Hi, next product for the web shop: a walking toy robot for children from 3 up, humanoid, in blue and silver armour. One switch turns it on, and it then walks forward with its legs visibly swinging, flashes and plays stored sounds. Children should be able to turn its head, raise its arms and bend them, and the pose should hold. We plan 100,000 a year, mainly for Europe, so EN 71 and EN 62115 apply.

It runs on three AA cells (4.5 V) and should draw about 2 W in normal play. Keep it under 300 mm tall, 210 mm wide and 130 mm deep with the arms down, and under 500 g with cells. It should make at least 25 mm/s on a hard floor and not tip over on an 8° slope, whichever way it faces.

We ship by parcel, and every broken or dead robot comes back to us. It arrives fully built and has to work after a 1 m drop in its carton. Children will hold the legs while it runs and parents will put cells in backwards; neither may kill it. It also has to take rough handling: 50 N down on the head, 0.45 N m twisting the head past its end, 30 N pushing a thumb back, 15 N on a hand with the arm bent as far as it goes, 30 N backwards or sideways on a foot, and 50 N down on a toe. Parents must be able to change the cells with an ordinary screwdriver and not lose any small part.

# The design

## How a 270 mm figure walks without falling

The centre of mass will lie about 144 mm up (estimate, with cells). That decides the gait.

| Way to move | What it needs | Result |
|---|---|---|
| Lift each foot in turn | Weight over one foot. Its inner edge is 15 mm from the middle, so the body leans atan(15/144) = 6° at each step | A second motion, and no reserve on an 8° slope |
| Driven wheels under fixed legs | One motor | Stable, but the legs do not swing |
| Shuffle on one-way rollers | Legs that swing in opposition, feet always down | Chosen |

Each foot has two rollers, 34 mm apart. A pawl drops by its own weight into a 16-tooth ratchet on each roller. The foot going forward rolls; the other locks and pushes the body on.

A foot fixed rigidly to its leg would tilt 6° with it and lift one roller by 34 × sin 6° = 3.6 mm. So each leg is a parallelogram: a levelling link runs inside it, 15.5 mm behind its pivots, and the sole stays level.

## One motor, two cranks

Two motors could start at 2 × 1.25 A and would need sensors to stay in step. One size 130 motor with two cranks half a turn apart needs neither. The cranks have a 2.5 mm throw and work levers 24 mm above the hips, so the legs swing ±6° and each foot strokes 2 × 101.5 × 2.5/24 = 21 mm.

- **Ratio:** 28/8 × 32/10 × 34/10 × 36/10 = 137. At about 8,000 rpm the crank turns at 58 rpm.
- **Speed:** a step loses up to one ratchet tooth (2.7 mm) and about 1 mm of play, which leaves some 34 mm/s.
- **Torque:** 1 mN m × 137 × 0.6 efficiency = 0.08 N m at the crank. Walking needs an estimated 0.03 N m, which is about 0.29 N m at the hips and a 2.8 N push at the feet, for a 4.1 N robot.

The crown gear lets the motor stand upright, so the gearbox is only 18.4 mm wide over its walls and the circuit board fits on its side.

If a child holds the legs, a stalled motor would turn 1.25² × 3.6 Ω = 5.6 W into heat. The last gear therefore slides on the crankshaft against a spring, and its ramped teeth slip in a disc pressed on the shaft. Slip has to fall between 0.03 and 0.09 N m; grease shifts it, so it is set by test.

## The gearbox as backbone

The hip rod passes through the gearbox and carries both legs. With 30 N sideways at the sole it bends under 30 × 138 = 4.1 N m, or 337 MPa in a 5 mm rod. That calls for spring-hard stainless steel.

Two ribs under the neck stand on the gearbox's head, so a push on the robot's head goes through the gearbox to the legs. Ribs at the waist hold its tail. A washer-head screw keeps each leg on.

With 30 N backwards on a foot, the hip sees 30 × 101.5 = 3.0 N m. Two spigots 12 mm apart pass it from lever to leg: 254 N, or 14 MPa on the smaller one.

## Joints set by hand

Neck and shoulders are hollow flanged pegs shut in the torso's seam, each with a squeezed rubber ring for friction. Shoulders turn all round, so they have no stop to break. The neck stops at ±40°: 0.45 N m at 8.7 mm is 52 N on about 4.4 mm², 12 MPa. Elbows bend 55° between stops on a lug 9 mm wide.

## Cells, wiring and mistakes

Cells in the legs would need wires across moving hips and would not divide evenly by two. They lie across the back instead, under a backpack cover with two hooks and one captive screw.

Lips in front of the contacts keep a reversed cell's flat end off the metal, and a MOSFET blocks reversed supply as well. Peak draw is 1.5 A, through a 3 A switch and 2 A plugs. A resettable fuse protects the board. The visor lamp's wires pass through the hollow neck in a clamped silicone sleeve. Four plugs join motor, supply, visor and chest to the board. The chest leads have slack, so it can lie open beside the torso.

## Pieces and processes at 100,000 a year

| Pieces | Material | Process | What it asks of the shape |
|---|---|---|---|
| Shells, gearbox halves, links, knob | ABS | Injection moulding | 1.7 mm shell walls, 1.5 mm in the gearbox, draft |
| Visor, lenses | PS | Injection moulding | Plain parting faces |
| Pinion, second and output gears, levers, rollers | Acetal | Injection moulding | Gates clear of tooth flanks |
| Crown and third gears, clutch disc, cranks, pawls | PA6 | Injection moulding | As above; nylon meets acetal in each mesh |
| Tyres | TPE | Injection moulding | Stretched on the hub |
| Crankshaft | 23MnB4 steel | Cold heading | Collar, two flats, knurls |
| Hip and link rods | Stainless 301 | Cut wire | Chamfered or pointed ends |
| Contacts | Brass C260 | Stamping | One strip thickness, 0.5 mm |
| Springs | Spring steel | Coiling | Closed ends |
| Circuit board | FR4 | Etching, machine placing | Parts on one face |

Head, torso and arms part front to back. Legs and feet part side to side, because their pins run across the robot and the bores then lie along the mould's pull.

Motor, speaker, switch, LEDs, plugs, pins, rubber rings and screws are bought. Shells, gearbox and levers are fastened with 28 thread-forming screws of one size, 2.3 × 8 mm.

## Building and opening it

1. Build the gearbox with motor and cranks; add rods, board and motor plug.
2. Close feet, then legs, and slide them on the rods.
3. Lay drive, arms and head in the rear shell; push in the plugs.
4. Add the torso front and chest armour; screw from behind.
5. Fit cells and cover, and test.

The four chest screws are in the battery bay, so a returned robot opens from the back.

## Check against the brief

| Target | Verdict |
|---|---|
| One switch; walks, flashes, plays sounds | To be tested; one waist switch feeds all three |
| 300 × 210 × 130 mm | Met: 271 high, 186 wide, 110 deep at full stride |
| Under 500 g | Met by estimate: 415 g with cells |
| 25 mm/s | To be tested; about 34 expected |
| 8° slope | To be tested. Facing uphill it leans back onto the heel skids at y = 39 mm, with the weight at 5 + 144 × tan 9.3° = 29; facing downhill it may lean onto its toes at y = −43, with the weight at 5 − 144 × tan 12° = −26; across the slope the weight shifts 144 × tan 8° = 20, inside the tyres' outer edges at 35 |
| About 2 W | To be tested: 0.28 A × 4.5 V = 1.3 W walking with lamps, 2.2 W while a sound plays |
| Three AA, screwdriver, no small part to lose | Met; the screw stays in the cover, whose 2.1 mm hole holds back its 2.5 mm thread |
| Pose holds | To be tested |
| Legs held, cells reversed | To be tested; clutch, lips and MOSFET provided |
| 50 N on head, 0.45 N m twist | To be tested; neck stop 12 MPa |
| 30 N on thumb, 15 N on bent arm | To be tested; the thumb load puts 9.5 MPa on the elbow lug |
| 30 N on foot | To be tested; figures above |
| 50 N on toe | To be tested; up to 138 N in the link |
| 1 m carton drop, EN 71, EN 62115 | To be tested |
| 100,000 a year | Not shown: the processes suit it, but tools, cavities and cycle times have to be worked out; not costed |

Three weak spots stay open. The clutch cannot act when a crank stands at dead centre or both legs are forced the same way; the levers and rods then take the load. Levers, crank pins and rods have to be worked out for 30 N × 101.5 mm / 24 mm = 127 N. The ankle has no stop of its own, so a toe load goes through the slim link; its bending beside the leg screw and its buckling between the guides must be calculated before release. The pelvis has no screw, and its seam may open about half a millimetre at 30 N on the feet; it needs a screw or catch there, which isn't in the model yet.

design.py (build123d, millimetres) builds the pieces and their assembly, and ends with product, the parts list, where each made piece names the folder of its shop programs. Its other words: bodies: what moves as one, the first standing still; joins: how the copies of a body hold; joints: a tree, each at 0 in the pose drawn; stops: copies that meet at the end of a range; loops: pins that close a linkage; couples: gears, screws, belts and cables; followers: pushed along until they touch; rolls: how it runs on the floor; cables: drawn only; order: each copy with the way it comes from, and how far; show: about six seconds of the product at work; along: threaded on before the wire is fixed; yearly: how many are made in a year; spec: the ratings, loads, sizes and flows of such a product; drives: what moves each axis. Part 1 of 4:

FILE: design.py
"""Walking toy robot, 270 mm tall, for three AA cells.

One motor rocks both legs through a gearbox, an overload clutch and two cranks. Each leg is a
parallelogram that keeps its foot level, and the rollers in the feet turn forward only.
Neck, shoulders and elbows are set by hand and held by rubber rings; the arms turn all round.
+x is the robot's left.
"""

import math
from functools import cache
from itertools import combinations

from build123d import *


# ---------------------------------------------------------------- general sizes
WALL = 1.7
DRAFT = 1.0
PIN_DRAFT = 0.6
RIB = 1.2
PLAY = 0.2
LEAD_IN = 0.3
CONE = 0.03  # slope of round faces that stand along the pull

SCREW_D, SCREW_LENGTH, SCREW_HEAD_D, SCREW_HEAD_H = 2.3, 8, 4.4, 1.9
PILOT_D, CLEARANCE_D, WELL_D = 1.8, 2.5, 4.8
BOSS_D, TUBE_D, SPIGOT, SEAT = 4.8, 7.2, 1.2, 1.6
DOWEL_D, DOWEL_LENGTH, DOWEL_PLAY, DOWEL_BOSS_D = 2, 2.5, 0.25, 4.2

# ---------------------------------------------------------------- axes
HIP_Y, HIP_Z, ANKLE_Z = -7, 138, 36.5
LEG_LENGTH = HIP_Z - ANKLE_Z
LINK_X, LINK_BACK, LINK_DROP = 28.1, 15.5, 11  # the weight of the body lies between leg and link
LINK_Y, LINK_TOP, LINK_FOOT = HIP_Y + LINK_BACK, HIP_Z - LINK_DROP, ANKLE_Z - LINK_DROP
CRANK_RISE, THROW = 24, 2.5
CRANK_Z = HIP_Z + CRANK_RISE
HIP_X, LEG_SPLAY = 25.5, 0.07
FOOT_X, TOE_OUT = 32.7, 0.06
SHOULDER_Z, SHOULDER_X = 207.5, 39.5
ELBOW_X, UPPER_ARM, ARM_SPLAY = 63.5, 41, 10
NECK_Z = 219.3
NECK_TURN = 40  # to each side
ELBOW_BEND = 55

CRANK_POSE, HEAD_POSE, SHOULDER_POSE = 90, 10, 14
ELBOW_POSE = {1: 9, -1: 51}

# flanged pegs of neck and shoulders, and their greased friction rings
PEG_R, PEG_BORE_R, FLANGE_R, FLANGE = 5, 3.4, 7, 2.2
RING_BORE, RING_CORD, RING_GAP = 15, 1.5, 1.1
NECK_STOP_R, SHOULDER_WALL = 10, 2.8
FLANGE_PLAY = 0.12  # the flange bears inside the wall, and so keeps the ring squeezed by a fifth
RAMP, RING_RAMP, FLANGE_RAMP = 1.6, 0.5, 0.3  # long, deep, deep: the seam's edges squeeze a ring as its shells close

# ---------------------------------------------------------------- head
# Corner points of shells are (across, depth from the seam, up); outlines are (across, up).
CHIN_Z = NECK_Z + RING_GAP
SKULL = [(13, CHIN_Z + 0.2), (17.5, 228), (21, 238), (22.3, 249), (19.5, 258.5), (12, 265.2), (0, 268)]  # (radius, up); round in plan
MASK = [(0, 24.2, 235.7), (0, 23.2, 224), (0, 20, 221.3), (4, 18.8, 222.2), (7.3, 21, 232.5), (11, 19.2, 239), (0, 24, 240), (11, 12, 232)]
CREST = [(2.4, 247), (5.8, 253.5), (4.8, 262), (4.2, 272)]
CREST_RIDGE = [(0.8, 248.5), (2.4, 256), (1.8, 272)]
CROWN_RIDGE = [(5.3, 259), (7.6, 263), (8.2, 272)]
EAR = [(18.7, 237.5), (20.5, 235.3), (27, 235.3), (27, 246), (21.5, 246), (19.4, 241.5)]
BROW = [(0, 240.4), (9.5, 244.8), (15, 245.2), (21.5, 251.5), (24, 260), (19, 266), (15, 259), (7, 253.8), (0, 251)]
BROW_BLADE = [(6.7, 249.3), (12.5, 251.5), (23, 260.5), (20, 264.5), (13, 254.8), (8, 252)]
TEMPLE = [(12.3, 238.3), (18, 241), (26, 243), (26, 251), (21.8, 249.8), (14.8, 243.2)]
JAW = [(15, 236), (19, 236), (24, 239), (19.5, 227.5), (11.5, 226), (10, 227.3), (13.5, 231)]
CHEEK_RIM = [(14.2, 236), (12, 237.8), (6.8, 231.5), (7.8, 227.3), (12.4, 230.6)]
CHEEK_VENT = [(13, 235.7), (12, 236.3), (8.2, 231.3), (8.6, 229.2), (11.5, 231.4)]
NAPE_BROW = [(0, 246.5), (3.5, 245.5), (10, 248), (16, 249.5), (21, 254), (24, 260), (19, 266), (12.5, 260.5), (5, 255.5), (0, 254)]
NAPE_BLADE = [(6.7, 252), (12.5, 254), (23, 260.5), (20, 264.5), (13, 257), (8, 254.5)]
NAPE_CREST = [(2.7, 249.8), (5.4, 254.7), (4.8, 262), (4.2, 272)]
NAPE_TEMPLE = [(12, 241.5), (18, 244), (26, 243), (26, 251), (20, 252), (15.5, 248)]
VISOR = [(0, 237), (11.6, 241), (13.2, 243.8), (9.6, 243.8), (0, 239.4)]
VISOR_BACK, VISOR_TIP, VISOR_SWEEP, VISOR_TAPER = 16, 23.4, 0.42, 2
VISOR_LAMP_Z = 238
HEAD_SCREW = (0, 244.5, 13)  # (across, up, depth at which tube and boss meet)
HEAD_DOWELS = [(13, 232), (-13, 232)]
SLEEVE_D, SLEEVE_BORE, SLEEVE_Z, WIRE_CLAMP_Z, WIRE_CLAMP_D = 3.2, 2.2, (218.5, 230.5), 228, 2.8

# ---------------------------------------------------------------- torso
CHEST_SEAM = [(SHOULDER_X, 0, NECK_Z), (SHOULDER_X, 0, 188), (35, 0, 175)]
CHEST = CHEST_SEAM + [(SHOULDER_X, 9, NECK_Z), (17, 11, NECK_Z), (SHOULDER_X, 10.5, 196), (33, 17, 210), (17, 19, 210), (15, 25, 191), (24.5, 24, 185), (23, 25, 177.5), (12.8, 28, 175), (30, 15, 175)]
YOKE = [(17.5, 5, 223), (SHOULDER_X, 0, 223), (SHOULDER_X, 9.5, 222), (36, 16, 218.5), (19.5, 16.5, 218.5), (19.5, 18, 205), (35, 18, 205), (SHOULDER_X, 10, 198)]
FIN_SEAM = [(22, 0, 232), (38, 0, 232), (20.3, 0, 214), (38.5, 0, 214)]
FIN = FIN_SEAM + [(37.5, 5.5, 232), (23.5, 5.5, 232), (36, 17.4, 219.5), (20.6, 17.4, 219.5), (35, 17, 214), (20.6, 17, 214)]
FIN_GROOVES, FIN_GROOVE_W = (27.2, 29.7, 32.2), 1.3
PANEL_TOP, PANEL_DEPTH, PANEL_SLOPE = 212.5, 23, 0.185
PANEL_POD = [(18, 214.2), (34.2, 214.2), (26.2, 191.3), (14.8, 191.3)]
PANEL_FOOT = [(20, 17.3, 218.3), (35.5, 17, 218.3), (37.3, 14, 211), (27.5, 22, 187), (14.5, 24.8, 186.5), (16.8, 18, 212)]
POD_NOTCH = [(25.2, 18, 217.3), (28.6, 18, 217.3), (28.4, 19.8, 215.9), (25.4, 19.8, 215.9), (27.5, 20.9, 215.1), (26.3, 20.9, 215.1)]
LENS = [(19.3, PANEL_TOP), (32.6, PANEL_TOP), (25.1, 193), (16.3, 193)]
LENS_WIDTH, LENS_THICK = 1.6, 1.0
LENS_LEDGE = 0.3  # behind it the wall is open all round
CHEST_LAMP, LAMP_SEAT, LAMP_FINS = (23.4, 203), 11.7, ((0, 7.5), (135, 8.5), (225, 10.5))  # its place; depth of its flange; angle and reach of each fin
FLANK_SEAM = [(45.2, 0, 191.5), (39, 0, 194.3), (41.5, 0, 175), (33.5, 0, 171)]
FLANK = FLANK_SEAM + [(41.5, 11, 192), (31.5, 19, 177), (31, 16.5, 169.8), (27, 17.5, 170.5), (23.5, 24, 178), (25, 23.5, 184)]
FLANK_STEP = [(35.5, 16.2, 188), (31.3, 18.9, 189.4), (25.2, 24, 184.6), (31, 19.5, 183)]
BREAST_PLATE = [(6, 21.3, 206.5), (17.5, 20.5, 209.5), (16, 24.6, 197), (11.9, 25.1, 196), (6.2, 23.6, 200)]
THROAT_TAB = [(2, 20.3, 209.5), (2, 22.2, 203)]
STERNUM = [(6, 24.2, 198), (9, 28.4, 190), (9, 28.8, 175.4)]
STERNUM_RIB = [(7.4, 25.4, 197.5), (10.5, 26, 195), (14.7, 27.2, 188.5), (12.8, 29, 175.2), (8.6, 29.6, 175.2), (8.6, 29.4, 189)]
STERNUM_BOX = [(6.8, 31.3, 189), (6.8, 30.5, 176.5), (7.8, 28, 191), (7.6, 28.5, 175.5)]
RIB_PLATE = [(14, 27.7, 185.5), (24.5, 25.2, 183), (22.7, 25.9, 177.9), (12.5, 28.6, 175.4)]
SOUND_SLOT = [(6.6, 199.4), (11.4, 195.6), (10.7, 194.7), (5.9, 198.5)]
COLLAR_R, COLLAR_Z, COLLAR_TILT, COLLAR_STEP = 19.5, 225.6, 25, 4
GORGET, GORGET_RELIEF = [(0, 210.3), (8, 211), (13.5, 213), (15.5, 215.5), (15.5, 222)], 0.8
COLLAR_TAB = [(2, 18.2, 214.4), (1.6, 18.8, 212.8)]
CUP = [(16.5, NECK_Z + 0.3), (18.6, 228.5)]  # (radius, up)

WAIST_X, WAIST_TOP = 33, 177
WAIST_SEAM = [(WAIST_X, 0, WAIST_TOP), (WAIST_X, 6, WAIST_TOP), (WAIST_X, 0, 151), (WAIST_X, 6, 151)]
ABDOMEN = WAIST_SEAM + [(26, 15, WAIST_TOP), (14, 22.6, WAIST_TOP), (26, 15, 159), (14, 22.6, 159), (13, 19.3, 145), (25, 13.5, 148)]
LAME_EDGES = [[(0, 174.8), (29.5, 174.8)], [(0, 171), (4, 171), (5, 168.8), (14.6, 166), (29.5, 170.5)], [(0, 162), (4, 162), (5, 160), (13, 157.6), (29.5, 163)], [(0, 151), (29.5, 153)]]
LAME_RELIEF, LAME_GAP = 0.7, 1.2
NAVEL = [(5, 22.2, 153), (12.5, 21, 147.5), (5, 21.6, 146)]
BELT_X, BELT_DEPTH, BELT_FULLNESS = 39.7, {"front": 22, "rear": 24}, 0.64
BELT_SEAM = [(43, 0, 148.5), (43, 0, 152.5), (34.5, 0, 158.8), (9, 0, 133)]
BELT_OUTLINE = {"front": BELT_SEAM + [(43, 14, 148.5), (9, 26, 133.5), (9, 26, 143), (9, 17, 150)],
                "rear": BELT_SEAM + [(43, 14, 149.5), (9, 28, 133.5), (9, 28, 146), (9, 18, 155.5)]}
BUCKLE = [(11, 22.8, 146.3), (13.4, 22.6, 134.5), (11, 19, 148)]
BUCKLE_SLOT = (9.5, 137.8, 141)  # half width, bottom, top
PELVIS_X = 15.4
CODPIECE = [(PELVIS_X, 0, 116.5), (PELVIS_X, 9, 117.5), (PELVIS_X, 16.3, 127), (PELVIS_X, 18, 142), (0, 10.5, 116.5), (0, 18.3, 125.5), (0, 20, 142), (0, 0, 116)]
SEAT_PLATE = [(PELVIS_X, 0, 116.5), (PELVIS_X, 11, 117.5), (PELVIS_X, 18.5, 127), (PELVIS_X, 19.5, 142), (0, 12.5, 116.5), (0, 20.3, 126), (0, 21.5, 142), (0, 0, 116)]
BACK = CHEST_SEAM + [(SHOULDER_X, 11, NECK_Z), (SHOULDER_X, 11, 196), (33, 21, NECK_Z), (33, 21, 175)]
BACK_YOKE = [(18, 0, 223), (SHOULDER_X, 0, 223), (SHOULDER_X, 11.5, 222), (34, 21.5, 221), (18, 21.5, 221), (18, 21.5, 205), (34, 21.5, 200), (SHOULDER_X, 11.5, 198)]
BACK_FIN = FIN_SEAM + [(37.5, 4.5, 232), (23.5, 4.5, 232), (35, 23, 222), (20.6, 23, 222), (33, 21, 214), (20.6, 21, 214)]
BACK_FIN_GROOVES = (25, 27.7, 30.4, 33.1)
BACK_FLANK = FLANK_SEAM + [(36, 19, 186), (35, 19, 176), (30, 19, 173), (25, 18, 173), (25, 18, 190), (30, 19, 190)]
LOINS = WAIST_SEAM + [(a, d, z) for a, d in ((WAIST_X, 6), (26, 13), (10, 20)) for z in (WAIST_TOP + 4, 151)] + [(26, 13, 146), (10, 20, 146)]
BADGE = [(3.8, 26.2, 151), (6.3, 26.2, 149), (5, 26.2, 145), (7.5, 22, 153), (8.5, 22, 149), (6.3, 23, 143.5)]
BADGE_PLATE = [(8.6, 22.5, 158.5), (9.4, 23, 155.5), (6.8, 24.8, 146), (5.5, 24.8, 157)]
LOIN_LAMES = [[(8, 160.8), (29.5, 165.8), (29.5, 172), (8, 172)], [(8, 152), (29.5, 155), (29.5, 164.6), (8, 159.6)]]
TAB_GUARD = (5.3, 6.7, 160, 168.2, 29)  # inside, outside, bottom, top, depth
WAIST_SCREWS = [(19.6, 157.3, 9), (-19.6, 157.3, 9)]

# backpack: battery bay and cover
PACK_X, PACK_BOTTOM, PACK_TOP, PACK_RIM = 32, 170.5, 221.5, 27
COVER_TOP, COVER_BOTTOM = (35, 217), (40, 176)  # (depth, up) of its face's edges
COVER_RIBS, COVER_RIB_PITCH, COVER_RIB_W, COVER_RELIEF = 9, 7, 3.8, 0.9
OCTAGON = [(13.2, 210), (21.2, 202), (21.2, 191), (13.2, 183)]
OCTAGON_RIM, SLAT_PITCH, SLATS = 1.6, 3, 9
BOLT_X, BOLT_Z, BOLT_D, BOLT_PAD_D = 19.8, (184.3, 208.2), 3.6, 6.6
HOOK_X, HOOK_W, HOOK_TOP, HOOK_REACH = 17.5, 9, 226, 1.8
COVER_SCREW_Z, COVER_TAB_W = 163.5, 10
CELL_D, CELL_LENGTH, CELL_PITCH, CELL_Y, CELL_Z = 14.3, 50.3, 14.7, 24.5, 196  # IEC LR6 (AA)
BAY_X, BAY_FLOOR = 29.4, 17.2
CHEST_SCREWS = [(way * x, z, 6) for way in (1, -1) for x, z in ((24.5, CELL_Z - CELL_PITCH / 2), (16, 212.8))]  # in the bay
BAY_HALF = 1.5 * CELL_PITCH + PLAY
CONTACT_T, CONTACT_W, CONTACT_H, TAB_W, TAB_LENGTH, TAB_BEND = 0.5, 8.4, 9.8, 4, 6, 70  # flush with the bay's rim
CONTACT_X, CONTACT_LAP, EYELET_D = BAY_X - CONTACT_T, 1, 1.4
CELL_SPRING_D, CELL_SPRING_WIRE, CELL_SPRING_FREE = 4.8, 0.5, 9.5
CLINCH_D, CLINCH_H, POLE_GUARD = CELL_SPRING_D - 2 * CELL_SPRING_WIRE, 1, 1.5  # a collar of the plate clinches a spring, or meets a plus pole
CELL_SPRING_FITTED = 2 * CONTACT_X - CLINCH_H - CELL_LENGTH
NUT_AF, NUT_H, NUT_SEAT = 5, 2, 21.3  # ISO 4032 M2.5
COVER_SCREW_LENGTH, COVER_THREAD, COVER_WAIST_D = 10, 3, 1.85  # a captive M2.5 screw
COVER_TAB_BORE = 2.1  # the screw forms its thread through the tab once; then its waist lies there, and the thread keeps it in

KNOB_Z, KNOB, KNOB_OUT, KNOB_TRAVEL = 165, 4.4, 36.3, 2
KNOB_PLATE, KNOB_BACK, KNOB_SPARE = (8, 12, 1.1), 30, 0.4  # wide, high, thick; its back; room beyond each end of the travel
SWITCH_BODY, SWITCH_X, SLIDER, SLIDER_OUT, SWITCH_PITCH = (5, 5, 10), 28.6, 2, 4, 2.54
SPEAKER_D, SPEAKER_Z, SPEAKER_FACE, SPEAKER_RIM = 27, 193, 18, 2
LED_D, LED_HOLDER_D = 3, 5.4

# ---------------------------------------------------------------- arms
DRUM_R, DRUM_END = 12.8, 55
PAULDRON_CENTRE, FAN_R, DISC_DEPTH, PAULDRON_DISC_D = (52, -3.5), 10.5, 17.3, 7
# each plate of the shoulder armour: radius, depth, outline
PAULDRON_PLATES = [(22.5, 15.5, [(45.8, 2.5), (52, -5), (68, 16), (66, 22), (50, 22), (46, 13)]),
                   (20.8, 14.2, [(50, -3), (72, -14), (77, -5), (77, 20), (58, 20)])]
PAULDRON_RIB = (22.8, 15.3, [(60, 3), (62, -3.5), (77, -4), (77, 14.5)])
BICEP = [(8.2, 9.5), (10.6, 19), (11.3, 30), (10.5, 42)]  # (radius, up from the elbow)
BICEP_BANDS, BICEP_BAND = (15.5, 22.5), (4, 0.9)  # lower edges; height, relief
BICEP_PLATE = [(9.4, 3.5, 8.3), (11.1, 5.5, 20), (11.7, 5, 30), (6, 6.5, 10), (6, 8, 30)]
KNUCKLE_R, KNUCKLE_HALF, ELBOW_NECK = 8.5, 5.3, 7.5
TRUNNION_R, TRUNNION_END = 3, 8.8
ELBOW_RING_BORE = 2 * TRUNNION_R
LUG_R, LUG_HALF, LUG_W, LUG_SWEEP = 11, 2, 9, 35  # the stop lug: 2 behind the seam, a sector before it
CHEEK_X = KNUCKLE_HALF + 1  # with their draft, the cheeks squeeze each ring by a quarter
UPPER_ARM_SCREW = (56, -10, 2)
UPPER_ARM_DOWEL = (0, 12.5)
GAUNTLET = [(-11, 0, 2), (-9, 4, 4.5), (11, 4, 4.5), (11, 0, 4.5), (-11.8, 5, -2), (-11.8, 5, -20), (11, 7, -2), (11, 7, -20)]
GAUNTLET_PLATE = {"front": [(5, 13.5, -8.3), (5, 13.5, -18)], "rear": [(4.5, 12.8, -5), (4.5, 12.8, -15.3)]}
WRIST = [(-9, 4, -15), (-8.5, 4, -37), (10, 5, -15), (10, 5, -37), (-5, 9.5, -15), (5, 9.5, -15), (-5, 9.3, -37), (5, 9.3, -37)]
WRIST_PLATE = [(3.8, 11.6, -21.5), (3.8, 11.6, -35), (5.5, 9, -21), (5.5, 9, -35)]
CUFF = [(-10.5, 5, 0), (10.5, 6.5, 0), (-5, 13, 0), (5, 13, 0)]
CUFF_Z = {"front": (-34.5, -40.5), "rear": (-31, -39)}
CUFF_SEAM = (-32, -40)
SHIELD = [(13.5, 8.3, 0.5), (13, 8.3, -44), (19.8, 2.5, -4), (19.8, 2.5, -37), (17, 0, 3), (9, 4, 3), (8, 7, -40), (14, 0, -45.5), (4.5, 6, 0.5), (4.5, 6.5, -39)]
FIST = [(7.3, 5, -32), (8, 5, -51), (3.5, 5, -62), (-4, 5, -66), (-9, 4, -60.5), (-5, 5, -32), (4, 9.5, -33), (4, 9.5, -51), (1, 9, -58), (-3, 9, -61), (-3, 9.5, -33)]
FINGERS = [(-10.3, 5, -52.5), (-10.5, 5, -59.5), (-4, 8, -62), (-3, 8, -51), (-7, 7.5, -53), (-7.5, 7.5, -59)]
THUMB = ((1.8, 6.5, -39.5), (-3, 6.3, -62), 6)  # root, tip, radius; a plain spindle
THUMB_CREASE = [(1.5, 11.3, -52), (0.4, 9.8, -56.4), (-0.3, 9.8, -55.7), (-5, 9.2, -58.8), (-4.6, 9.2, -59.6)]
POD_BARREL = (9.5, 16, -55, 4)  # from, to, bottom, top
POD_DEPTH = {"front": 3, "rear": 10}
POD_CLAMPS, POD_CLAMP_H, POD_LUG_X = (-11, -37.5), 8.5, 23.5
MUZZLE = [(9.3, -51), (17.3, -51), (16.3, -62.5), (9.8, -62.5)]
FOREARM_SCREWS = [(0, -19, 0), (0.5, -45, 0)]

# ---------------------------------------------------------------- legs
HIP_BALL_Z, HIP_BALL_R, HIP_BALL_X, HIP_FACE_X = 131, 17.3, 39, 17.5
THIGH = {"outer": [(-21.5, 5.5, 126), (-17.5, 7, 131), (-9, 13.8, 131), (8, 13.8, 129), (18.5, 7, 125), (-21.5, 5.5, 106), (-9, 14.2, 106), (8, 14.2, 106), (17, 7, 106)],
         "inner": [(-21.5, 5.5, 126), (-17.5, 7, 131), (-15, 8, 131), (8, 8, 129), (18.5, 7, 125), (-21.5, 5.5, 106), (-15, 10, 106), (8, 10, 106), (17, 7, 106)]}
LOWER_THIGH = [(-17.8, 8, 111), (-9, 13.6, 111), (8, 13.6, 111), (17, 6.5, 111), (-17.8, 8, 95), (-7, 14, 86), (7, 14, 87), (15.5, 6.5, 93)]
THIGH_PLATE = {"outer": [(-5, 16, 129.5), (5, 16, 129.5), (-5, 16, 101), (5, 16, 101), (-7, 13.3, 99), (7, 13.3, 99), (-7, 13.3, 130.5), (7, 13.3, 130.5)],
               "inner": [(-4, 15.2, 110), (4, 15.2, 110), (-4, 15.7, 88.5), (4, 15.7, 88.5), (-6, 13, 112), (6, 13, 112)]}
THIGH_PANEL, THIGH_PANEL_RELIEF = [(-8, 115), (-13.5, 109), (-13.5, 96), (-6, 88.5), (6, 88.5), (12.5, 96), (12.5, 109), (7.5, 115)], 0.7
KNEE_FACE = -18
KNEE = [(KNEE_FACE, 9, 104), (KNEE_FACE, 9, 68), (-4, 12.5, 90), (-4, 12.5, 68), (6, 11, 90), (6, 11, 68), (13.5, 7, 96), (11.5, 5, 66)]
KNEE_WING = [(KNEE_FACE + 0.4, 9.5, 103), (KNEE_FACE + 0.4, 12.3, 79), (-4, 15, 87), (-12, 13.5, 92), (-2, 13.5, 84)]
KNEE_CAP = [(-22.6, 5.5, 111), (-23, 5.8, 106.5), (-19, 7.8, 111), (-17, 10, 106.5)]
GUARD = [(-22.5, 5.3, 107), (-25.5, 3.5, 100), (-25.3, 5, 80), (-24, 4.8, 72.5), (-20, 10.5, 80), (-19, 9.5, 72), (-13, 10, 80), (-13, 6, 72), (-13, 6.5, 107)]
GUARD_NOTCHES = [(-27, -18.5, 78.5, 80.5), (-27, -20, 84.3, 85.8)]  # front, rear, bottom, top
GUARD_VENT = [(-22.3, 3.6, 105.9), (-24, 2.6, 102), (-28, 2.6, 102), (-28, 3.6, 105.9)]
KNEE_STRAP = [(-18.4, 12.5, 82.5), (-18.4, 12.9, 78.7), (-4, 15.7, 87.7), (-1.7, 14.3, 83.8)]
SHIN = [(26, -25.5, 14.8), (40, -21.3, 13.8), (56, -19.8, 14), (82, -22.5, 15.3)]  # (up, front, half width)
SHIN_REAR = 13
SHIN_OUTLINE = [(-26, 36), (-17, 32), (-5, 32), (14, 37), (14, 69), (2, 79.5), (-7, 79.5), (-17.5, 72.3), (-26, 71.5)]
CALF = [(20, 12.8, 65), (22, 12.8, 58), (3, 13.4, 76), (3, 13, 50), (16, 12, 50)]
LOWER_CALF = [(22, 12.3, 55.5), (26.5, 7, 39.5), (14, 12.4, 37.5), (2, 12.6, 36), (2, 12.8, 58)]
CALF_FIN = [(20.5, 4.2, 65.5), (26, 4, 57), (28, 3.8, 44), (24.5, 4.2, 41.5), (18, 5, 60)]
CALF_CHANNEL = [(20.3, 2.4, 66), (25.3, 2.4, 45.5), (33, 2.4, 45.5), (33, 2.4, 66)]
SHIN_NOTCH = [(y, d, z) for y in (-27, -15) for d, z in ((8.2, 36.3), (10, 30))]
SHIN_VENTS, SHIN_VENT = (62, 50), [(0, 16.2, 0), (12, 15.5, -4), (12, 15.5, -8), (-2, 16.2, -5.5), (-1, 13, 2), (14, 12.3, -3), (14, 12.3, -9), (-3.5, 13, -6.5)]
ANKLE_OPENING = [(-19.8, 6, 39), (-15, 11.2, 39), (10, 10.7, 41), (24, 5, 42), (-20.4, 6, 26), (-15, 11.2, 26), (10, 10.7, 26), (24.5, 5, 26)]
LEG_SCREWS = [(-11, 91, 1.5), (8.5, 51, 3.5)]
HIP_SCREW = (11.5, 136.5, -1.5)
ROD_D, LINK_ROD_D, ROD_LENGTH, ROD_BOSS_WALL = 5, 4, 66, 1.8
ANKLE_PIN_D, ANKLE_PIN_LENGTH, PIVOT_BOSS_D = 3, 24, 6
PUSH_FIT = 0.04  # of a pin that stands still and is shut in at both ends
# The link is widest where it bends between the ankle and the shin's screw
LINK_W, LINK_T, LINK_SCREW_ROOM, LINK_GUIDES = 8, 3.6, 6.1, ((4, 100), (0, 66))
LINK_OUTLINE = [(4.9, 128.6), (-1.5, 113), (-10, 52), (-10, 47.3), (-2, 39), (5, 23.8), (12.2, 26.7), (7.7, 40), (6.5, 60), (11.6, 126.7)]
# A peg of the leg keeps the link's upper eye within the reach of its funnel and the rod's point
LINK_PEG, LINK_PEG_D, LINK_PEG_TRAVEL, LINK_FUNNEL, ROD_POINT = (4.5, 113), 3.6, 4.4, 0.9, 1.4
LINK_SWAY = math.degrees(math.atan2(LINK_BACK, LINK_DROP))  # the line on which the link moves in the leg

# ---------------------------------------------------------------- feet
SOLE = [(-43.5, 17.3, 1.5), (-46, 17.3, 3.3), (33, 16, 1.5), (34.5, 16, 9), (32, 15.5, 13), (-20, 17, 11), (-41, 13, 10)]
TOE = [(-45.6, 17, 3.1), (-48.5, 9, 5), (-49, 11, 10), (-46.5, 7.3, 14.8), (-34, 13, 18.3), (-31, 16.5, 16.5), (-19, 16.8, 5), (-28, 12, 17.5), (-42.5, 16.5, 1.8)]
INSTEP = [(-32.5, 10.5, 19.5), (-30, 13.5, 18.5), (-28.5, 12, 22), (-18.5, 9.5, 30.5), (8, 11, 29.5), (8, 15.5, 6), (-31, 15.5, 6), (-15, 15, 19)]
ANKLE_NECK = [(-17.3, 5.5, 24), (-17.3, 5.5, 34.5), (-13.5, 5.5, 41.5), (-13, 8.9, 24), (-12, 8.9, 40.5), (7, 8.9, 41), (8, 8.9, 24), (20, 5, 24), (20, 5, 32)]
HEEL = [(-2, 15.8, 4), (-2, 15.8, 20), (3, 14.5, 31.5), (28.5, 15.5, 26.5), (37, 16, 10.5), (35.5, 16, 8), (5.5, 22, 4.3), (6, 21, 26.5), (22, 21, 21), (27, 22, 7.5)]
HEEL_STEP = [(40, 10.5, 6.6), (39.6, 10.5, 2.1), (33.5, 13, 9), (33, 13, 2.1), (27, 13, 9), (27, 13, 2.1)]
HEEL_SKID = [(39.3, 7, 0), (38, 7, 0), (36.3, 8, 2.8), (39.4, 8, 2.8)]  # 0.4 above the floor; it catches the robot on a slope
TOE_RIB = [(-42, 18.2, 3.8), (-42, 18.2, 5), (-31, 18, 5), (-31, 18, 3.8)]
INSTEP_PANEL = [(-29.4, 10.8, 22.1), (-19, 8.3, 30.9), (-28.5, 10.8, 21), (-18, 8.3, 30)]
HEEL_RIM = [(-3.6, 16.9, 4), (-1.6, 16.9, 4), (-3.6, 16.6, 20), (-1.6, 16.9, 20), (1.8, 15.2, 31.3), (3.5, 15.2, 31.3)]
TOE_DISC = [(0, 10), (4.8, 10), (4.6, 17.1), (4.1, 17.5), (0, 17.5)]  # (radius, depth), round the toe's screw
LINK_OPENING = [(y, 7, ANKLE_Z + up) for y in (-10.5, 10) for up in (-0.5, 8)]
FOOT_SCREWS = [(-27.5, 9, 7), (14, 17.5, 11)]
AXLES, AXLE_D, AXLE_LENGTH = (-14, 20), 2, 24
TYRE_D, TYRE_W, TYRE_STRETCH, HUB_D, ROLLER_HALF = 14, 10, 0.5, 9.4, 7.5
SOLE_WINDOW = 14.2  # its length clears a tyre that is stretched on its hub
RATCHET_D, RATCHET_ROOT_D, RATCHET_TEETH, RATCHET_W = 11.8, 9.8, 16, 4
PAWL_BACK, PAWL_UP, PAWL_SEAT, PAWL_HUB_D, PAWL_W, PAWL_T = 9, 7.5, 75, 4.4, 3, 3
PAWL_LIFT, PAWL_STOP_D, PAWL_STOP_REACH = 15, 2.5, 5.5

# ---------------------------------------------------------------- gearbox
MODULE, PRESSURE_ANGLE, BACKLASH, SHIFT = 0.5, 20, 0.08, 0.3
MOTOR_TEETH, CROWN_TEETH, PINION_TEETH = 8, 28, 10
SECOND_TEETH, THIRD_TEETH, OUTPUT_TEETH = 32, 34, 36
TRAIN_ANGLES = (-45, 60, 120)  # from the crankshaft to the third gear, on to the second, on to the crown
RATIO = CROWN_TEETH / MOTOR_TEETH * SECOND_TEETH * THIRD_TEETH * OUTPUT_TEETH / PINION_TEETH**3
CASE_INNER, CASE_WALL, CASE_PIP = 7.7, 1.5, 11.4
CASE_OUTER = CASE_INNER + CASE_WALL
GEAR_HUB_D, GEAR_PIN_D, GEAR_PIN_LENGTH, GEAR_BOSS_D = 4, 2, 20, 4.6
GEAR_PIN_FLOOR, GEAR_PIN_GRIP, GEAR_PIN_ROOM = 10.1, 0.03, 0.5  # each pin is pressed to this floor in the left half; the right half has room for the longest
SECOND_FACE, THIRD_FACE, OUTPUT_FACE = (-7.2, -5.2), (-4.8, -2.8), (-1.5, 1)
CROWN_FACE, CROWN_RADII = (1.75, 2.85, 4.2), (6.7, 8)  # tips, roots, back; inside, outside
GEAR_ENDS = {"third": (-5.1, 4.5), "second": (-7.5, 4.5), "crown": (-7.5, 4.5)}
GATE_RING, GATE_DIMPLE = 4.5, (2, 0.3)  # three dimples in each web keep the scars of the pin gates under its face
SHAFT_D, SHAFT_FLAT, CRANKSHAFT_LENGTH, SHAFT_GRIP = 3, 1, 21, 0.06  # knurled and flatted under cranks and clutch disc
SHAFT_COLLAR_D, SHAFT_COLLAR = 4.2, (1.2, 2.2)  # the clutch disc is pressed up to it
OUTPUT_CLOSER = 0.1  # the last mesh stands closer by the play of its bearings
CLUTCH_RADII, CLUTCH_TEETH, CLUTCH_TOOTH, CLUTCH_RAMP, CLUTCH_BACK, CLUTCH_HUB_D = (3, 4.9), 6, 0.6, 50, 3.3, 6.4
CLUTCH_SPRING_D, CLUTCH_SPRING_WIRE, CLUTCH_SPRING_FREE = 4.3, 0.5, 6.1
JOURNAL_D, JOURNAL_START, CRANK_D, CRANK_FACE, CRANK_PIN_D, CRANK_PIN_BORE = 7.5, 5.5, 11, (9.5, 11.4), 5, 2
CLUTCH_SPRING_FITTED = JOURNAL_START + OUTPUT_FACE[0]
LEVER_FACE, LEVER_R, LEVER_SHOULDER, LEVER_WEB, LEVER_SCREW_BACK = (11.6, 14), 7.5, 0.7, 2.4, 12
LEVER_SPIGOTS = ((8, 4.6), (7, 3.2))  # (across, long) on the hip's axis and round the screw
LEVER_SEAT = HIP_FACE_X + LEVER_SPIGOTS[1][1] + SEAT
RETAINER_RISE, RETAINER_TRAVEL, RETAINER_FLANGE = 13.5, 3, (7, 0.6)  # a washer-head screw keeps each lever, and so its leg, on the gearbox
RETAINER_X = LEVER_FACE[1] + PLAY
MOTOR_D, MOTOR_FLATS, MOTOR_LENGTH, MOTOR_RISE = 20, 15, 25, 13.2  # size 130
MOTOR_NOSE, MOTOR_CAP, MOTOR_SHAFT = (6, 1.6), (10, 2), (2, 9.5)
MOTOR_TAG, MOTOR_TAG_PITCH, MOTOR_TAG_BACK, MOTOR_WINDOW = (1.6, 2, 0.4), 8.6, 22.5, (14, 4, 2)  # solder tags on one flat; their window: wide, below, above
MOTOR_PINION = (4.5, MOTOR_SHAFT[1])  # from the motor's face; a flat anvil presses it flush with the shaft's end
CASE_SCREWS = [(y, z, -SPIGOT) for y, z in ((-0.5, 130.5), (-9, 181.8), (11.5, 181.8))]  # their bosses are the halves' dowels
CASE_PEG_Z, CASE_PEG_D, CRADLE_X, SADDLE_Z = 121.5, 4, (9.5, 10.8), 209
CASE_SEAT_Y = 7.5  # from here back, the neck's stops stand on the gearbox's head
CASE_TAIL = {"front": HIP_Y - 5.5, "rear": LINK_Y + 4.8}  # the faces of the gearbox below its wheels
WAIST_RIB_X, WAIST_RIB_TOP = 8.5, 160  # over the gearbox's side walls, level with the waist screws
WAIST_RIB_FOOT = {"front": 134.5, "rear": 153}  # the front ribs also brace the belt
BOARD_X, BOARD_Y, BOARD_Z, BOARD_SIZE, BOARD_T = 14, 2, 189.5, (25, 34), 1.2
BOARD_HOLES = [(8, -12.5), (0, 11.5)]
BOARD_SCREW_LENGTH, WIRE_D, WIRE_BEND = 6, 1, 3
# JST PH sockets: ways, and place up the board. Three open forward at its edge, each with its own number of ways; the motor's stands on its face.
SOCKETS = {"supply": (2, -12.7), "chest": (6, -1.3), "visor": (3, 11.1), "motor": (2, 12.5)}
MOTOR_SOCKET_BACK = 8
PH_PITCH, SOCKET_H, SOCKET_DEPTH, SOCKET_PINS, PLUG_NOSE, PLUG_GRIP = 2, 4.8, 6, 6.25, (3.4, 4.8), 2  # the plug's nose: high, long


# ---------------------------------------------------------------- shape helpers
def sin(angle):
    return math.sin(math.radians(angle))


def cos(angle):
    return math.cos(math.radians(angle))


def tan(angle):
    return math.tan(math.radians(angle))


def dot(a, b):
    return sum(p * q for p, q in zip(a, b))


class Half:
    """One side of a seam: the way its shell leaves the mould, and two directions in the seam."""

    def __init__(self, pull, across=(1, 0, 0), up=(0, 0, 1), origin=(0, 0, 0)):
        self.pull, self.across, self.up, self.origin = map(Vector, (pull, across, up, origin))

    def at(self, across, depth, up):
        return self.origin + self.across * across + self.pull * depth + self.up * up

    def plane(self, across, depth, up):
        return Plane(self.at(across, depth, up), z_dir=self.pull)


HALF = {"front": Half((0, -1, 0)), "rear": Half((0, 1, 0))}
FRONT, REAR = HALF["front"], HALF["rear"]
WAY = {"outer": 1, "inner": -1}
ELBOW = {side: Half(h.pull, (cos(ARM_SPLAY), 0, sin(ARM_SPLAY)), (-sin(ARM_SPLAY), 0, cos(ARM_SPLAY)), (ELBOW_X, 0, -UPPER_ARM)) for side, h in HALF.items()}
LEG = {side: Half((way, 0, 0), (0, 1, 0), (-LEG_SPLAY, 0, 1), (HIP_X + LEG_SPLAY * HIP_Z, 0, 0)) for side, way in WAY.items()}
FOOT = {side: Half((way, 0, 0), (-TOE_OUT, 1, 0), origin=(FOOT_X, 0, 0)) for side, way in WAY.items()}
CASE = {way: Half((way, 0, 0), (0, 1, 0)) for way in (1, -1)}


def flipped(points):
    return [(-p[0], *p[1:]) for p in points]


def both(points):
    """The points and their mirror images; of an outline, in order round it."""
    return list(points) + [p for p in flipped(points)[::-1] if p[0]]


def pair(points):
    return [points, flipped(points)]


def raised(outline, depth):
    """An outline's corners at a depth, which may be a function of the height."""
    return [(a, depth(z) if callable(depth) else depth, z) for a, z in outline]


def rectangle(a0, a1, z0, z1):
    return [(a0, z0), (a1, z0), (a1, z1), (a0, z1)]


def shrunk(outline, by):
    """An outline with each side moved inward."""
    turn = math.copysign(1, sum(p[0] * q[1] - q[0] * p[1] for p, q in zip(outline, outline[1:] + outline[:1])))
    result = []
    for before, corner, after in zip(outline[-1:] + outline[:-1], outline, outline[1:] + outline[:1]):
        m, n = (((p[1] - q[1]) / math.dist(p, q), (q[0] - p[0]) / math.dist(p, q)) for p, q in ((before, corner), (corner, after)))
        result.append(tuple(c + turn * by * (u + v) / (1 + dot(m, n)) for c, u, v in zip(corner, m, n)))
    return result


@cache
def facet_planes(points, draft):
    """The planes (normal, distance) of the facets stretched over corner points, each with its draft."""
    corners, planes = sorted({*points, *((a, 0, z) for a, _, z in points)}), {}
    for p, q, r in combinations(corners, 3):
        u, v = ([b - a for a, b in zip(p, other)] for other in (q, r))
        normal = [u[i - 2] * v[i - 1] - u[i - 1] * v[i - 2] for i in range(3)]
        if (size := math.hypot(*normal)) < 1e-6:
            continue
        for way in (1, -1):
            n = [way * c / size for c in normal]
            reach = dot(n, p)
            if n[1] > -0.5 and all(dot(n, c) < reach + 1e-6 for c in corners):
                if n[1] < sin(draft):
                    pivot = min((c for c in points if dot(n, c) > reach - 1e-6), key=lambda c: c[1])
                    level = math.hypot(n[0], n[2])
                    n = [n[0] / level * cos(draft), sin(draft), n[2] / level * cos(draft)]
                    reach = dot(n, pivot)
                planes[tuple(round(c, 5) for c in n)] = (n, reach)
    return list(planes.values())


def sewn(loops):
    return Solid(Shell([Face(Wire.make_polygon(loop)) for loop in loops]))


def block(points, half, inset=0.0, base=0.0, draft=DRAFT):
    """A faceted, drafted body that stands on the seam and reaches the corner points; with inset, the room in it."""
    planes = [(n, reach - inset) for n, reach in facet_planes(tuple(points), draft)] + [((0, -1, 0), -base)]
    loops = []
    for normal, reach in planes:
        sheet = Plane(Vector(normal) * reach, z_dir=normal)
        loop = [tuple(sheet.from_local_coords((600 * u, 600 * v))) for u, v in rectangle(-1, 1, -1, 1)]
        for n, limit in planes:
            kept = []
            for p, q in zip(loop, loop[1:] + loop[:1]):
                s, t = dot(n, p) - limit, dot(n, q) - limit
                kept += [p] * (s < 1e-8)
                if min(s, t) < -1e-8 and max(s, t) > 1e-8:
                    kept.append(tuple(a + (b - a) * s / (s - t) for a, b in zip(p, q)))
            loop = kept
        loop = [p for p, q in zip(loop, loop[1:] + loop[:1]) if math.dist(p, q) > 1e-6]
        if len(loop) > 2:
            loops.append([half.at(*p) for p in loop])
    return sewn(loops)


def bar(a0, a1, z0, z1, depth, half, base=0.0):
    """A drafted box from the seam out to a depth."""
    return block(raised(rectangle(a0, a1, z0, z1), depth), half, base=base)


def recess(points, half, top=45, draft=DRAFT):
    """A drafted pocket that comes from outside, down to the corner points."""
    return block([(a, top - d, z) for a, d, z in points], Half(-half.pull, half.across, half.up, half.at(0, top, 0)), draft=draft)


def rib(a0, a1, z0, z1, depth, half):
    """A rib that comes from the shell's wall and ends at a depth."""
    return recess(raised(rectangle(a0, a1, z0, z1), depth), half, draft=PIN_DRAFT)


def stencil(outline, half, depth, low=-1, high=32, draft=DRAFT):
    """A drafted prism along the pull that has the outline at the given depth."""
    a, b = ([half.at(*p) for p in raised(shrunk(outline, (d - depth) * tan(draft)), d)] for d in (low, high))
    return sewn([a, b, *([a[i - 1], a[i], b[i], b[i - 1]] for i in range(len(a)))])


def turned(profile, origin, axis, half=None):
    """A profile of (radius, along) turned about an axis; a list in it is a curve. With half, only that side of the seam."""
    origin, axis = Vector(origin), Vector(axis).normalized()
    radial = half.pull.cross(axis) if half else Plane(origin, z_dir=axis).x_dir
    runs = [[origin + radial * r + axis * s for r, s in (item if isinstance(item, list) else [item])] for item in profile]
    edges = []
    for run, after in zip(runs, runs[1:] + runs[:1]):
        if len(run) > 1:
            edges.append(Edge.make_three_point_arc(*run) if len(run) == 3 else Edge.make_spline(run))
        edges.append(Edge.make_line(run[-1], after[0]))
    return Solid.revolve(Face(Wire(edges)), 180 if half else 360, Axis(origin, axis))


def post(half, across, up, diameter, start, end=45, bore=0.0):
    """A round boss from a depth out to the wall; toward the wall it thickens and its bore narrows."""
    r, b, grow = diameter / 2, bore / 2, (end - start) * tan(PIN_DRAFT)
    return turned([(b, start), (r, start), (r + grow, end), (max(b - grow, 0), end)], half.at(across, 0, up), half.pull)


def bore(half, across, up, diameter, start, end, draft=0.0):
    """A pin's hole from one depth to another, with a lead-in at the first; it has its diameter at the second."""
    r, way = diameter / 2, math.copysign(1, end - start)
    mouth = r + abs(end - start) * tan(draft)
    return turned([(0, start - way), (mouth + LEAD_IN, start - way), (mouth + LEAD_IN, start), (mouth, start + way * LEAD_IN), (r, end), (0, end)], half.at(across, 0, up), half.pull)


def side_of(half, way=1, size=400):
    """All that lies on the shell's side of a seam; with way -1, on the other."""
    return stencil(rectangle(-size, size, -size, size), half, 0, 0, way * size, 0)


def fused(first, *others):
    return first.fuse(*others) if others else first


def within(features, form, half):
    """Bosses and ribs, cut off in the middle of the wall."""
    kept = [feature & limit for feature in features for limit in (form, side_of(half, -1))]
    return [solid for shape in kept if shape for solid in shape.solids()]


def screw_bosses(screws, half):
    """Bosses with a pilot hole for thread-forming screws."""
    r, p, grow = BOSS_D / 2, PILOT_D / 2 + 0.05, 30 * tan(PIN_DRAFT)
    return [turned([(p, m + LEAD_IN), (p + LEAD_IN, m), (r, m), (r + grow, m + 30), (p - grow, m + 30)], half.at(a, 0, z), half.pull) for a, z, m in screws]


def screw_tubes(screws, half):
    """The tubes that meet those bosses from the other shell."""
    return [post(half, a, z, TUBE_D, -m - SPIGOT) for a, z, m in screws]


def screw_wells(screws, half):
    """In each tube: a socket for the boss, the screw's seat, and the well for its head."""
    s, c, w = (BOSS_D + PLAY) / 2, CLEARANCE_D / 2, WELL_D / 2
    profile = [(0, -SPIGOT - 0.1), (s + 0.15, -SPIGOT - 0.1), (s, 0), (c, 0), (c, SEAT), (w, SEAT), (w + 45 * tan(PIN_DRAFT), 45), (0, 45)]
    return [turned(profile, half.at(a, -m, z), half.pull) for a, z, m in screws]


def dowel_pins(places, half):
    """Pins that locate a shell on its mate."""
    r = DOWEL_D / 2
    profile = [(0, -DOWEL_LENGTH), (r - LEAD_IN, -DOWEL_LENGTH), (r, LEAD_IN - DOWEL_LENGTH), (r, 0), (r + 0.5, 0), (r + 0.5 + 30 * tan(PIN_DRAFT), 30), (0, 30)]
    return [turned(profile, half.at(a, 0, z), half.pull) for a, z in places]


def dowel_sockets(places, half):
    return [post(half, a, z, DOWEL_BOSS_D, 0, bore=DOWEL_D + DOWEL_PLAY) for a, z in places]


def peg_profile(seat, wall):
    """A flanged peg along its axis, from its free end to the face that the friction ring bears on. The torso's wall ends at seat."""
    under, step = seat - wall - FLANGE_PLAY, RING_BORE / 2 - 0.05
    return [(0, under - FLANGE), (FLANGE_R, under - FLANGE + 0.2), (FLANGE_R, under - LEAD_IN), (FLANGE_R - 2 * LEAD_IN, under), (PEG_R, under + 0.06), (PEG_R, seat + 0.3), (step, seat + 0.38), (step, seat + RING_GAP)]


# ---------------------------------------------------------------- head
def skull(side, inset=0.0):
    """The helmet's dome; a negative inset gives the faces of its raised plates."""
    ring = shrunk(both(SKULL), inset)[: len(SKULL)]
    ring[-1] = (0, ring[-1][1])
    return turned([(0, ring[0][1] - ring[0][0] * CONE), ring], (0, 0, 0), (0, 0, 1), HALF[side])


@cache
def head_form(side, inset=0.0):
    return fused(skull(side, inset), *[block(both(MASK), FRONT, inset)] * (side == "front"))


def head_plates(side):
    """Crest, brows, ears and cheek plates, each an outline that stands proud of the dome."""
    half = HALF[side]
    middle, paired = {
        "front": ([(BROW, 1.5), (CROWN_RIDGE, 0.9), (CREST, 2.0), (CREST_RIDGE, 2.4)], [(BROW_BLADE, 2.2), (TEMPLE, 1.0), (JAW, 0.8), (EAR, 1.4), (CHEEK_RIM, 1.3)]),
        "rear": ([(NAPE_BROW, 1.5), (CROWN_RIDGE, 0.9), (NAPE_CREST, 2.0)], [(NAPE_BLADE, 2.2), (NAPE_TEMPLE, 1.0)]),
    }[side]
    plates = [(both(outline), height) for outline, height in middle] + [(o, height) for outline, height in paired for o in pair(outline)]
    return [skull(side, -height) & stencil(outline, half, 15) for outline, height in plates]


def neck_peg(side):
    return turned([*peg_profile(NECK_Z, WALL), (RING_BORE / 2 - 0.05, CHIN_Z + 1), (0, CHIN_Z + 1)], (0, 0, 0), (0, 0, 1), HALF[side])


def neck_bore(side):
    return turned([(0, NECK_Z - 6), (PEG_BORE_R, NECK_Z - 6 + 0.2), (PEG_BORE_R, CHIN_Z + 4), (0, CHIN_Z + 4.2)], (0, 0, 0), (0, 0, 1), HALF[side])


def visor_window(play=0.0, back=0.0):
    return stencil(shrunk(both(VISOR), play), FRONT, VISOR_BACK + 4, back, 28, VISOR_TAPER)


def wire_clamp(half):
    """A rib in each half; between them they pinch the sleeve of the lamp's wires."""
    jaw = rib(-3, 3, WIRE_CLAMP_Z - RIB / 2, WIRE_CLAMP_Z + RIB / 2, PLAY / 2, half)
    return jaw - Solid.make_cylinder(WIRE_CLAMP_D / 2, 6, Plane((0, 0, WIRE_CLAMP_Z - 3)))


def make_head_front():
    top = NECK_Z - WALL - FLANGE_PLAY
    with BuildPart() as head:
        add(head_form("front"))
        for plate in head_plates("front"):
            add(plate)
        add(neck_peg("front"))
        sector = [(PEG_R, top - FLANGE + 0.25), (NECK_STOP_R, top - FLANGE + 0.4), (NECK_STOP_R, top - 0.25), (PEG_R, top - 0.1)]
        add(turned(sector, (0, 0, 0), (0, 0, 1), FRONT))  # its ends meet the neck's stops
        add(head_form("front", WALL), mode=Mode.SUBTRACT)
        add(within(screw_bosses([HEAD_SCREW], FRONT) + dowel_sockets(HEAD_DOWELS, FRONT) + [wire_clamp(FRONT)], head_form("front", WALL / 2), FRONT))
        add([stencil(vent, FRONT, 17, 10, draft=-DRAFT) - skull("front", 0.3) for vent in pair(CHEEK_VENT)], mode=Mode.SUBTRACT)
        add([neck_bore("front"), visor_window(back=VISOR_BACK - 1)], mode=Mode.SUBTRACT)
    return head.part

def make_head_rear():
    with BuildPart() as head:
        add(head_form("rear"))
        for plate in head_plates("rear"):
            add(plate)
        add(neck_peg("rear"))
        add(head_form("rear", WALL), mode=Mode.SUBTRACT)
        add(within(screw_tubes([HEAD_SCREW], REAR) + dowel_pins(HEAD_DOWELS, REAR) + [wire_clamp(REAR)], head_form("rear", WALL / 2), REAR))
        add([neck_bore("rear"), *screw_wells([HEAD_SCREW], REAR)], mode=Mode.SUBTRACT)
    return head.part


def make_visor():
    reach = VISOR[2][0] + 2
    with BuildPart() as visor:
        add(visor_window(0.04, VISOR_BACK))
        add(block(both([(a, VISOR_TIP - a * VISOR_SWEEP, z) for a in (0, reach) for z in (230, 250)]), FRONT), mode=Mode.INTERSECT)
        add(post(FRONT, 0, VISOR_LAMP_Z, LED_HOLDER_D, VISOR_BACK - 5.5, VISOR_BACK))  # lamp socket
        add(bore(FRONT, 0, VISOR_LAMP_Z, LED_D + 0.1, VISOR_BACK - 5.5, VISOR_BACK - 1.1), mode=Mode.SUBTRACT)
    return visor.part


# ---------------------------------------------------------------- torso
def panel_depth(z):
    return PANEL_DEPTH + PANEL_SLOPE * (PANEL_TOP - z)


def collar(side):
    """In front, two rounded rings that dip toward the chest; behind, a standing band."""
    if side == "rear":
        return turned([(0, 215), [(COLLAR_R + 1.4, 215), (COLLAR_R + 1.6, 222), (COLLAR_R + 0.6, COLLAR_Z + 1)], (0, COLLAR_Z + 1.6)], (0, 0, 0), (0, 0, 1), REAR)
    r, s = COLLAR_R + 1, COLLAR_STEP
    profile = [(0, 0), [(r - 2.5, 0), (r - 0.7, -0.9), (r, -s + 0.8)], [(r - 0.3, -s), (r + 0.4, -s - 1.5), (r + 0.2, -2 * s - 1)], (r - 1, -2 * s - 5), (0, -2 * s - 5)]
    return turned(profile, (0, 0, COLLAR_Z), (0, -sin(COLLAR_TILT), cos(COLLAR_TILT))) & side_of(FRONT)


def ramps(face, wall):
    """Sections (depth, along the peg) of the lead-ins on a wall's edge, each with its half length: outside for the ring, inside for the flange."""
    edges = ((face, 1, RING_RAMP, RING_BORE / 2 + RING_CORD + 0.6), (face - wall, -1, FLANGE_RAMP, FLANGE_R + 0.5))
    return [([(0, at - way * deep), (RAMP, at + way * 0.05), (RAMP, at + way)], reach) for at, way, deep, reach in edges]


def shoulder_seat(half, way):
    r = PEG_R + PLAY / 2 + 0.05
    peg = turned([(0, SHOULDER_X - 4), (r, SHOULDER_X - 3.8), (r, SHOULDER_X + 1.5), (0, SHOULDER_X + 1.7)], (0, 0, SHOULDER_Z), (way, 0, 0), half)
    return [peg, *(block([(way * x, d, SHOULDER_Z + up * reach) for d, x in section for up in (1, -1)], half) for section, reach in ramps(SHOULDER_X, SHOULDER_WALL))]


def torso_seats(side):
    """Cup and bore for the neck, bores for the shoulder pegs, and their lead-ins."""
    half, r = HALF[side], PEG_R + PLAY / 2 + 0.05
    neck = turned([(0, NECK_Z - 3), (r, NECK_Z - 2.8), (r, NECK_Z - 0.1), *CUP, (CUP[-1][0], 231), (0, 232)], (0, 0, 0), (0, 0, 1), half)
    lead_ins = [block(both([(reach, d, z) for d, z in section]), half) for section, reach in ramps(NECK_Z, WALL)]
    return [neck, *lead_ins, *shoulder_seat(half, 1), *shoulder_seat(half, -1)]


def shoulder_pads(half):
    """The wall is thicker round each shoulder's peg."""
    return [rib(way * (SHOULDER_X - SHOULDER_WALL), way * SHOULDER_X, SHOULDER_Z - 10, SHOULDER_Z + 9, 0, half).cut(*shoulder_seat(half, way)) for way in (1, -1)]


def neck_stops():
    """Two ribs behind the neck, whose ends lie flat on the ends of the head's flange. They slope down to the gearbox's head, and carry the torso on it."""
    corners = [(r * cos(NECK_TURN), r * sin(NECK_TURN), z) for r in (FLANGE_R + 0.3, NECK_STOP_R + 0.4) for z in (NECK_Z - WALL - FLANGE + 0.2, NECK_Z)]
    corners += [(x, CASE_SEAT_Y, CASE_TOP + 0.05) for x, _, _ in corners[::2]]
    return [recess(points, REAR, draft=PIN_DRAFT) for points in pair(corners)]


def cradles(half):
    """Two ribs that take the pegs at the gearbox's foot."""
    z, reach = CASE_PEG_Z, CASE_PEG_D / 2 + RIB
    ribs = [rib(way * CRADLE_X[0], way * CRADLE_X[1], z - 4, z + reach, 0, half) for way in (1, -1)]
    return [r - Solid.make_cylinder(CASE_PEG_D / 2 + 0.05, 30, Plane((-15, 0, z), z_dir=(1, 0, 0))) for r in ribs]


def saddle(half):
    """A notched shelf that takes the gearbox's head."""
    face, x = MOTOR_BOX + MOTOR_Y * half.pull.Y + 0.05, CASE_OUTER + 0.05
    shelf = rib(-x - 2.2, x + 2.2, SADDLE_Z - RIB / 2, SADDLE_Z + RIB / 2, face - 2.5, half)
    return shelf - block(both([(a, d, SADDLE_Z + up) for a, d in ((x, face), (x + 0.6, face - 3)) for up in (2, -2)]), half)


def waist_ribs(side):
    """Two ribs that bear on the gearbox's tail and cup its lobe from below; they take the legs' loads to the waist screws."""
    at, teeth = (CRANK_AT, OUTPUT_TEETH) if side == "front" else (SECOND_AT, SECOND_TEETH)
    ribs = [rib(x - RIB / 2, x + RIB / 2, WAIST_RIB_FOOT[side], WAIST_RIB_TOP, abs(CASE_TAIL[side]), HALF[side]) for x in (WAIST_RIB_X, -WAIST_RIB_X)]
    return [r - Solid.make_cylinder(lobe_radius(teeth), 2 * PELVIS_X, Plane((-PELVIS_X, *at), z_dir=(1, 0, 0))) for r in ribs]


@cache
def chest_form(inset=0.0):
    pod = raised(PANEL_POD, panel_depth) + PANEL_FOOT
    return fused(*(block(both(part), FRONT, inset) for part in (CHEST, STERNUM, STERNUM_BOX)), *(block(p, FRONT, inset) for part in (YOKE, FIN, pod, FLANK) for p in pair(part)))


def chest_notches():
    return [*torso_seats("front"), block(both(ABDOMEN), FRONT, -LAME_RELIEF - PLAY)]


def sound_slots():
    return [stencil(slot, FRONT, 24, SPEAKER_FACE + 1, draft=0) for slot in pair(SOUND_SLOT)]


def fin_grooves(fin, places, half, foot, head):
    """Grooves down the sloping face of each shoulder fin; they end so far short of its foot and head."""
    (_, d0, z0), (_, d1, z1) = fin[4], fin[6]
    floor = lambda z: d0 + (d1 - d0) * (z - z0) / (z1 - z0) - 0.8
    return [recess(raised(o, floor), half) for x in places for o in pair(rectangle(x - FIN_GROOVE_W / 2, x + FIN_GROOVE_W / 2, z1 + foot, z0 - head))]


def on_panel(height):
    return lambda z: panel_depth(z) + height


def light_windows():
    """The wall is open behind each lens and the plate in its middle."""
    return [block(raised(shrunk(lens, LENS_LEDGE), on_panel(0.02)), FRONT, base=PANEL_DEPTH - 6) for lens in pair(LENS)]


def lamp_fins(way):
    """Three fins hold a lamp well back from its lens, bear the lens, and carry the plate in its middle."""
    (x, z), fins = CHEST_LAMP, []
    for angle, reach in LAMP_FINS:
        edge = ((0.8, LAMP_SEAT), (LED_D / 2 + 1.3, LAMP_SEAT), (reach, PANEL_DEPTH))
        fins.append(recess([(way * (x + r * cos(angle) - t * sin(angle)), d, z + r * sin(angle) + t * cos(angle)) for r, d in edge for t in (RIB / 2, -RIB / 2)], FRONT, draft=PIN_DRAFT))
    limit = block(raised(shrunk(LENS if way > 0 else flipped(LENS), -0.7), on_panel(0.02)), FRONT)
    lamp = bore(FRONT, way * x, z, LED_D + 0.1, LAMP_SEAT, PANEL_DEPTH + 3, PIN_DRAFT / 4)
    return [(fin & limit) - lamp for fin in fins]


def make_chest_armour():
    with BuildPart() as chest:
        add(chest_form())
        add(collar("front"))
        add(block(both(CHEST), FRONT, -GORGET_RELIEF) & stencil(both(GORGET), FRONT, 19, 0, 22, 12))
        add([block(both(tab), FRONT) for tab in (COLLAR_TAB, THROAT_TAB)])
        add([block(p, FRONT) for part in (BREAST_PLATE, STERNUM_RIB, RIB_PLATE, FLANK_STEP) for p in pair(part)])
        for lens in pair(LENS):
            add(block(raised(shrunk(lens, -1.1), on_panel(LENS_THICK)), FRONT))
            add(recess(raised(shrunk(lens, -PLAY), on_panel(0.02)), FRONT), mode=Mode.SUBTRACT)
            island = shrunk(lens, LENS_WIDTH + PLAY)
            add(block(raised(island, on_panel(LENS_THICK)) + raised(shrunk(island, 1.3), on_panel(LENS_THICK + 0.8)), FRONT))
        add(fin_grooves(FIN, FIN_GROOVES, FRONT, 2, 1.2) + [recess(notch, FRONT) for notch in pair(POD_NOTCH)], mode=Mode.SUBTRACT)
        add(chest_form(WALL), mode=Mode.SUBTRACT)
        add(chest_notches() + light_windows(), mode=Mode.SUBTRACT)
        # lamp holders, bosses, saddle, pads and speaker seat
        add(lamp_fins(1) + lamp_fins(-1))
        inside = screw_bosses(CHEST_SCREWS, FRONT) + [saddle(FRONT)] + shoulder_pads(FRONT)
        seat = post(FRONT, 0, SPEAKER_Z, SPEAKER_D + 2.6, SPEAKER_FACE - SPEAKER_RIM, bore=SPEAKER_D - 2)
        inside += [seat - bore(FRONT, 0, SPEAKER_Z, SPEAKER_D + 0.1, SPEAKER_FACE - SPEAKER_RIM, SPEAKER_FACE)]
        add(within(inside, chest_form(WALL / 2), FRONT))
        add(sound_slots(), mode=Mode.SUBTRACT)
    return chest.part


def make_chest_lens():
    """A flat ring that diffuses the light from behind, alike on both faces; the origin is level with its top edge."""
    outline = [(x, (z - PANEL_TOP) * math.hypot(1, PANEL_SLOPE)) for x, z in LENS]
    with BuildPart() as lens:
        with BuildSketch():
            Polygon(*outline[::-1], align=None)
            Polygon(*shrunk(outline, LENS_WIDTH)[::-1], align=None, mode=Mode.SUBTRACT)
        extrude(amount=LENS_THICK / 2, both=True)
    return lens.part


def belt_band(side, inset):
    """The belt's oval face, cut to its bevelled, drooping outline."""
    half, a, b = HALF[side], BELT_X - inset, BELT_DEPTH[side] - inset
    quarter = [(a, 0), (a - BELT_FULLNESS * b * tan(2), BELT_FULLNESS * b), (BELT_FULLNESS * a, b), (0, b)]
    arcs = [Edge.make_bezier(*(half.at(x, d, 125) for x, d in points)) for points in pair(quarter)]
    oval = Face(Wire([*arcs, Edge.make_line(half.at(a, 0, 125), half.at(-a, 0, 125))]))
    return Solid.extrude(oval, (0, 0, 40)) & block(both(BELT_OUTLINE[side]), half, inset)
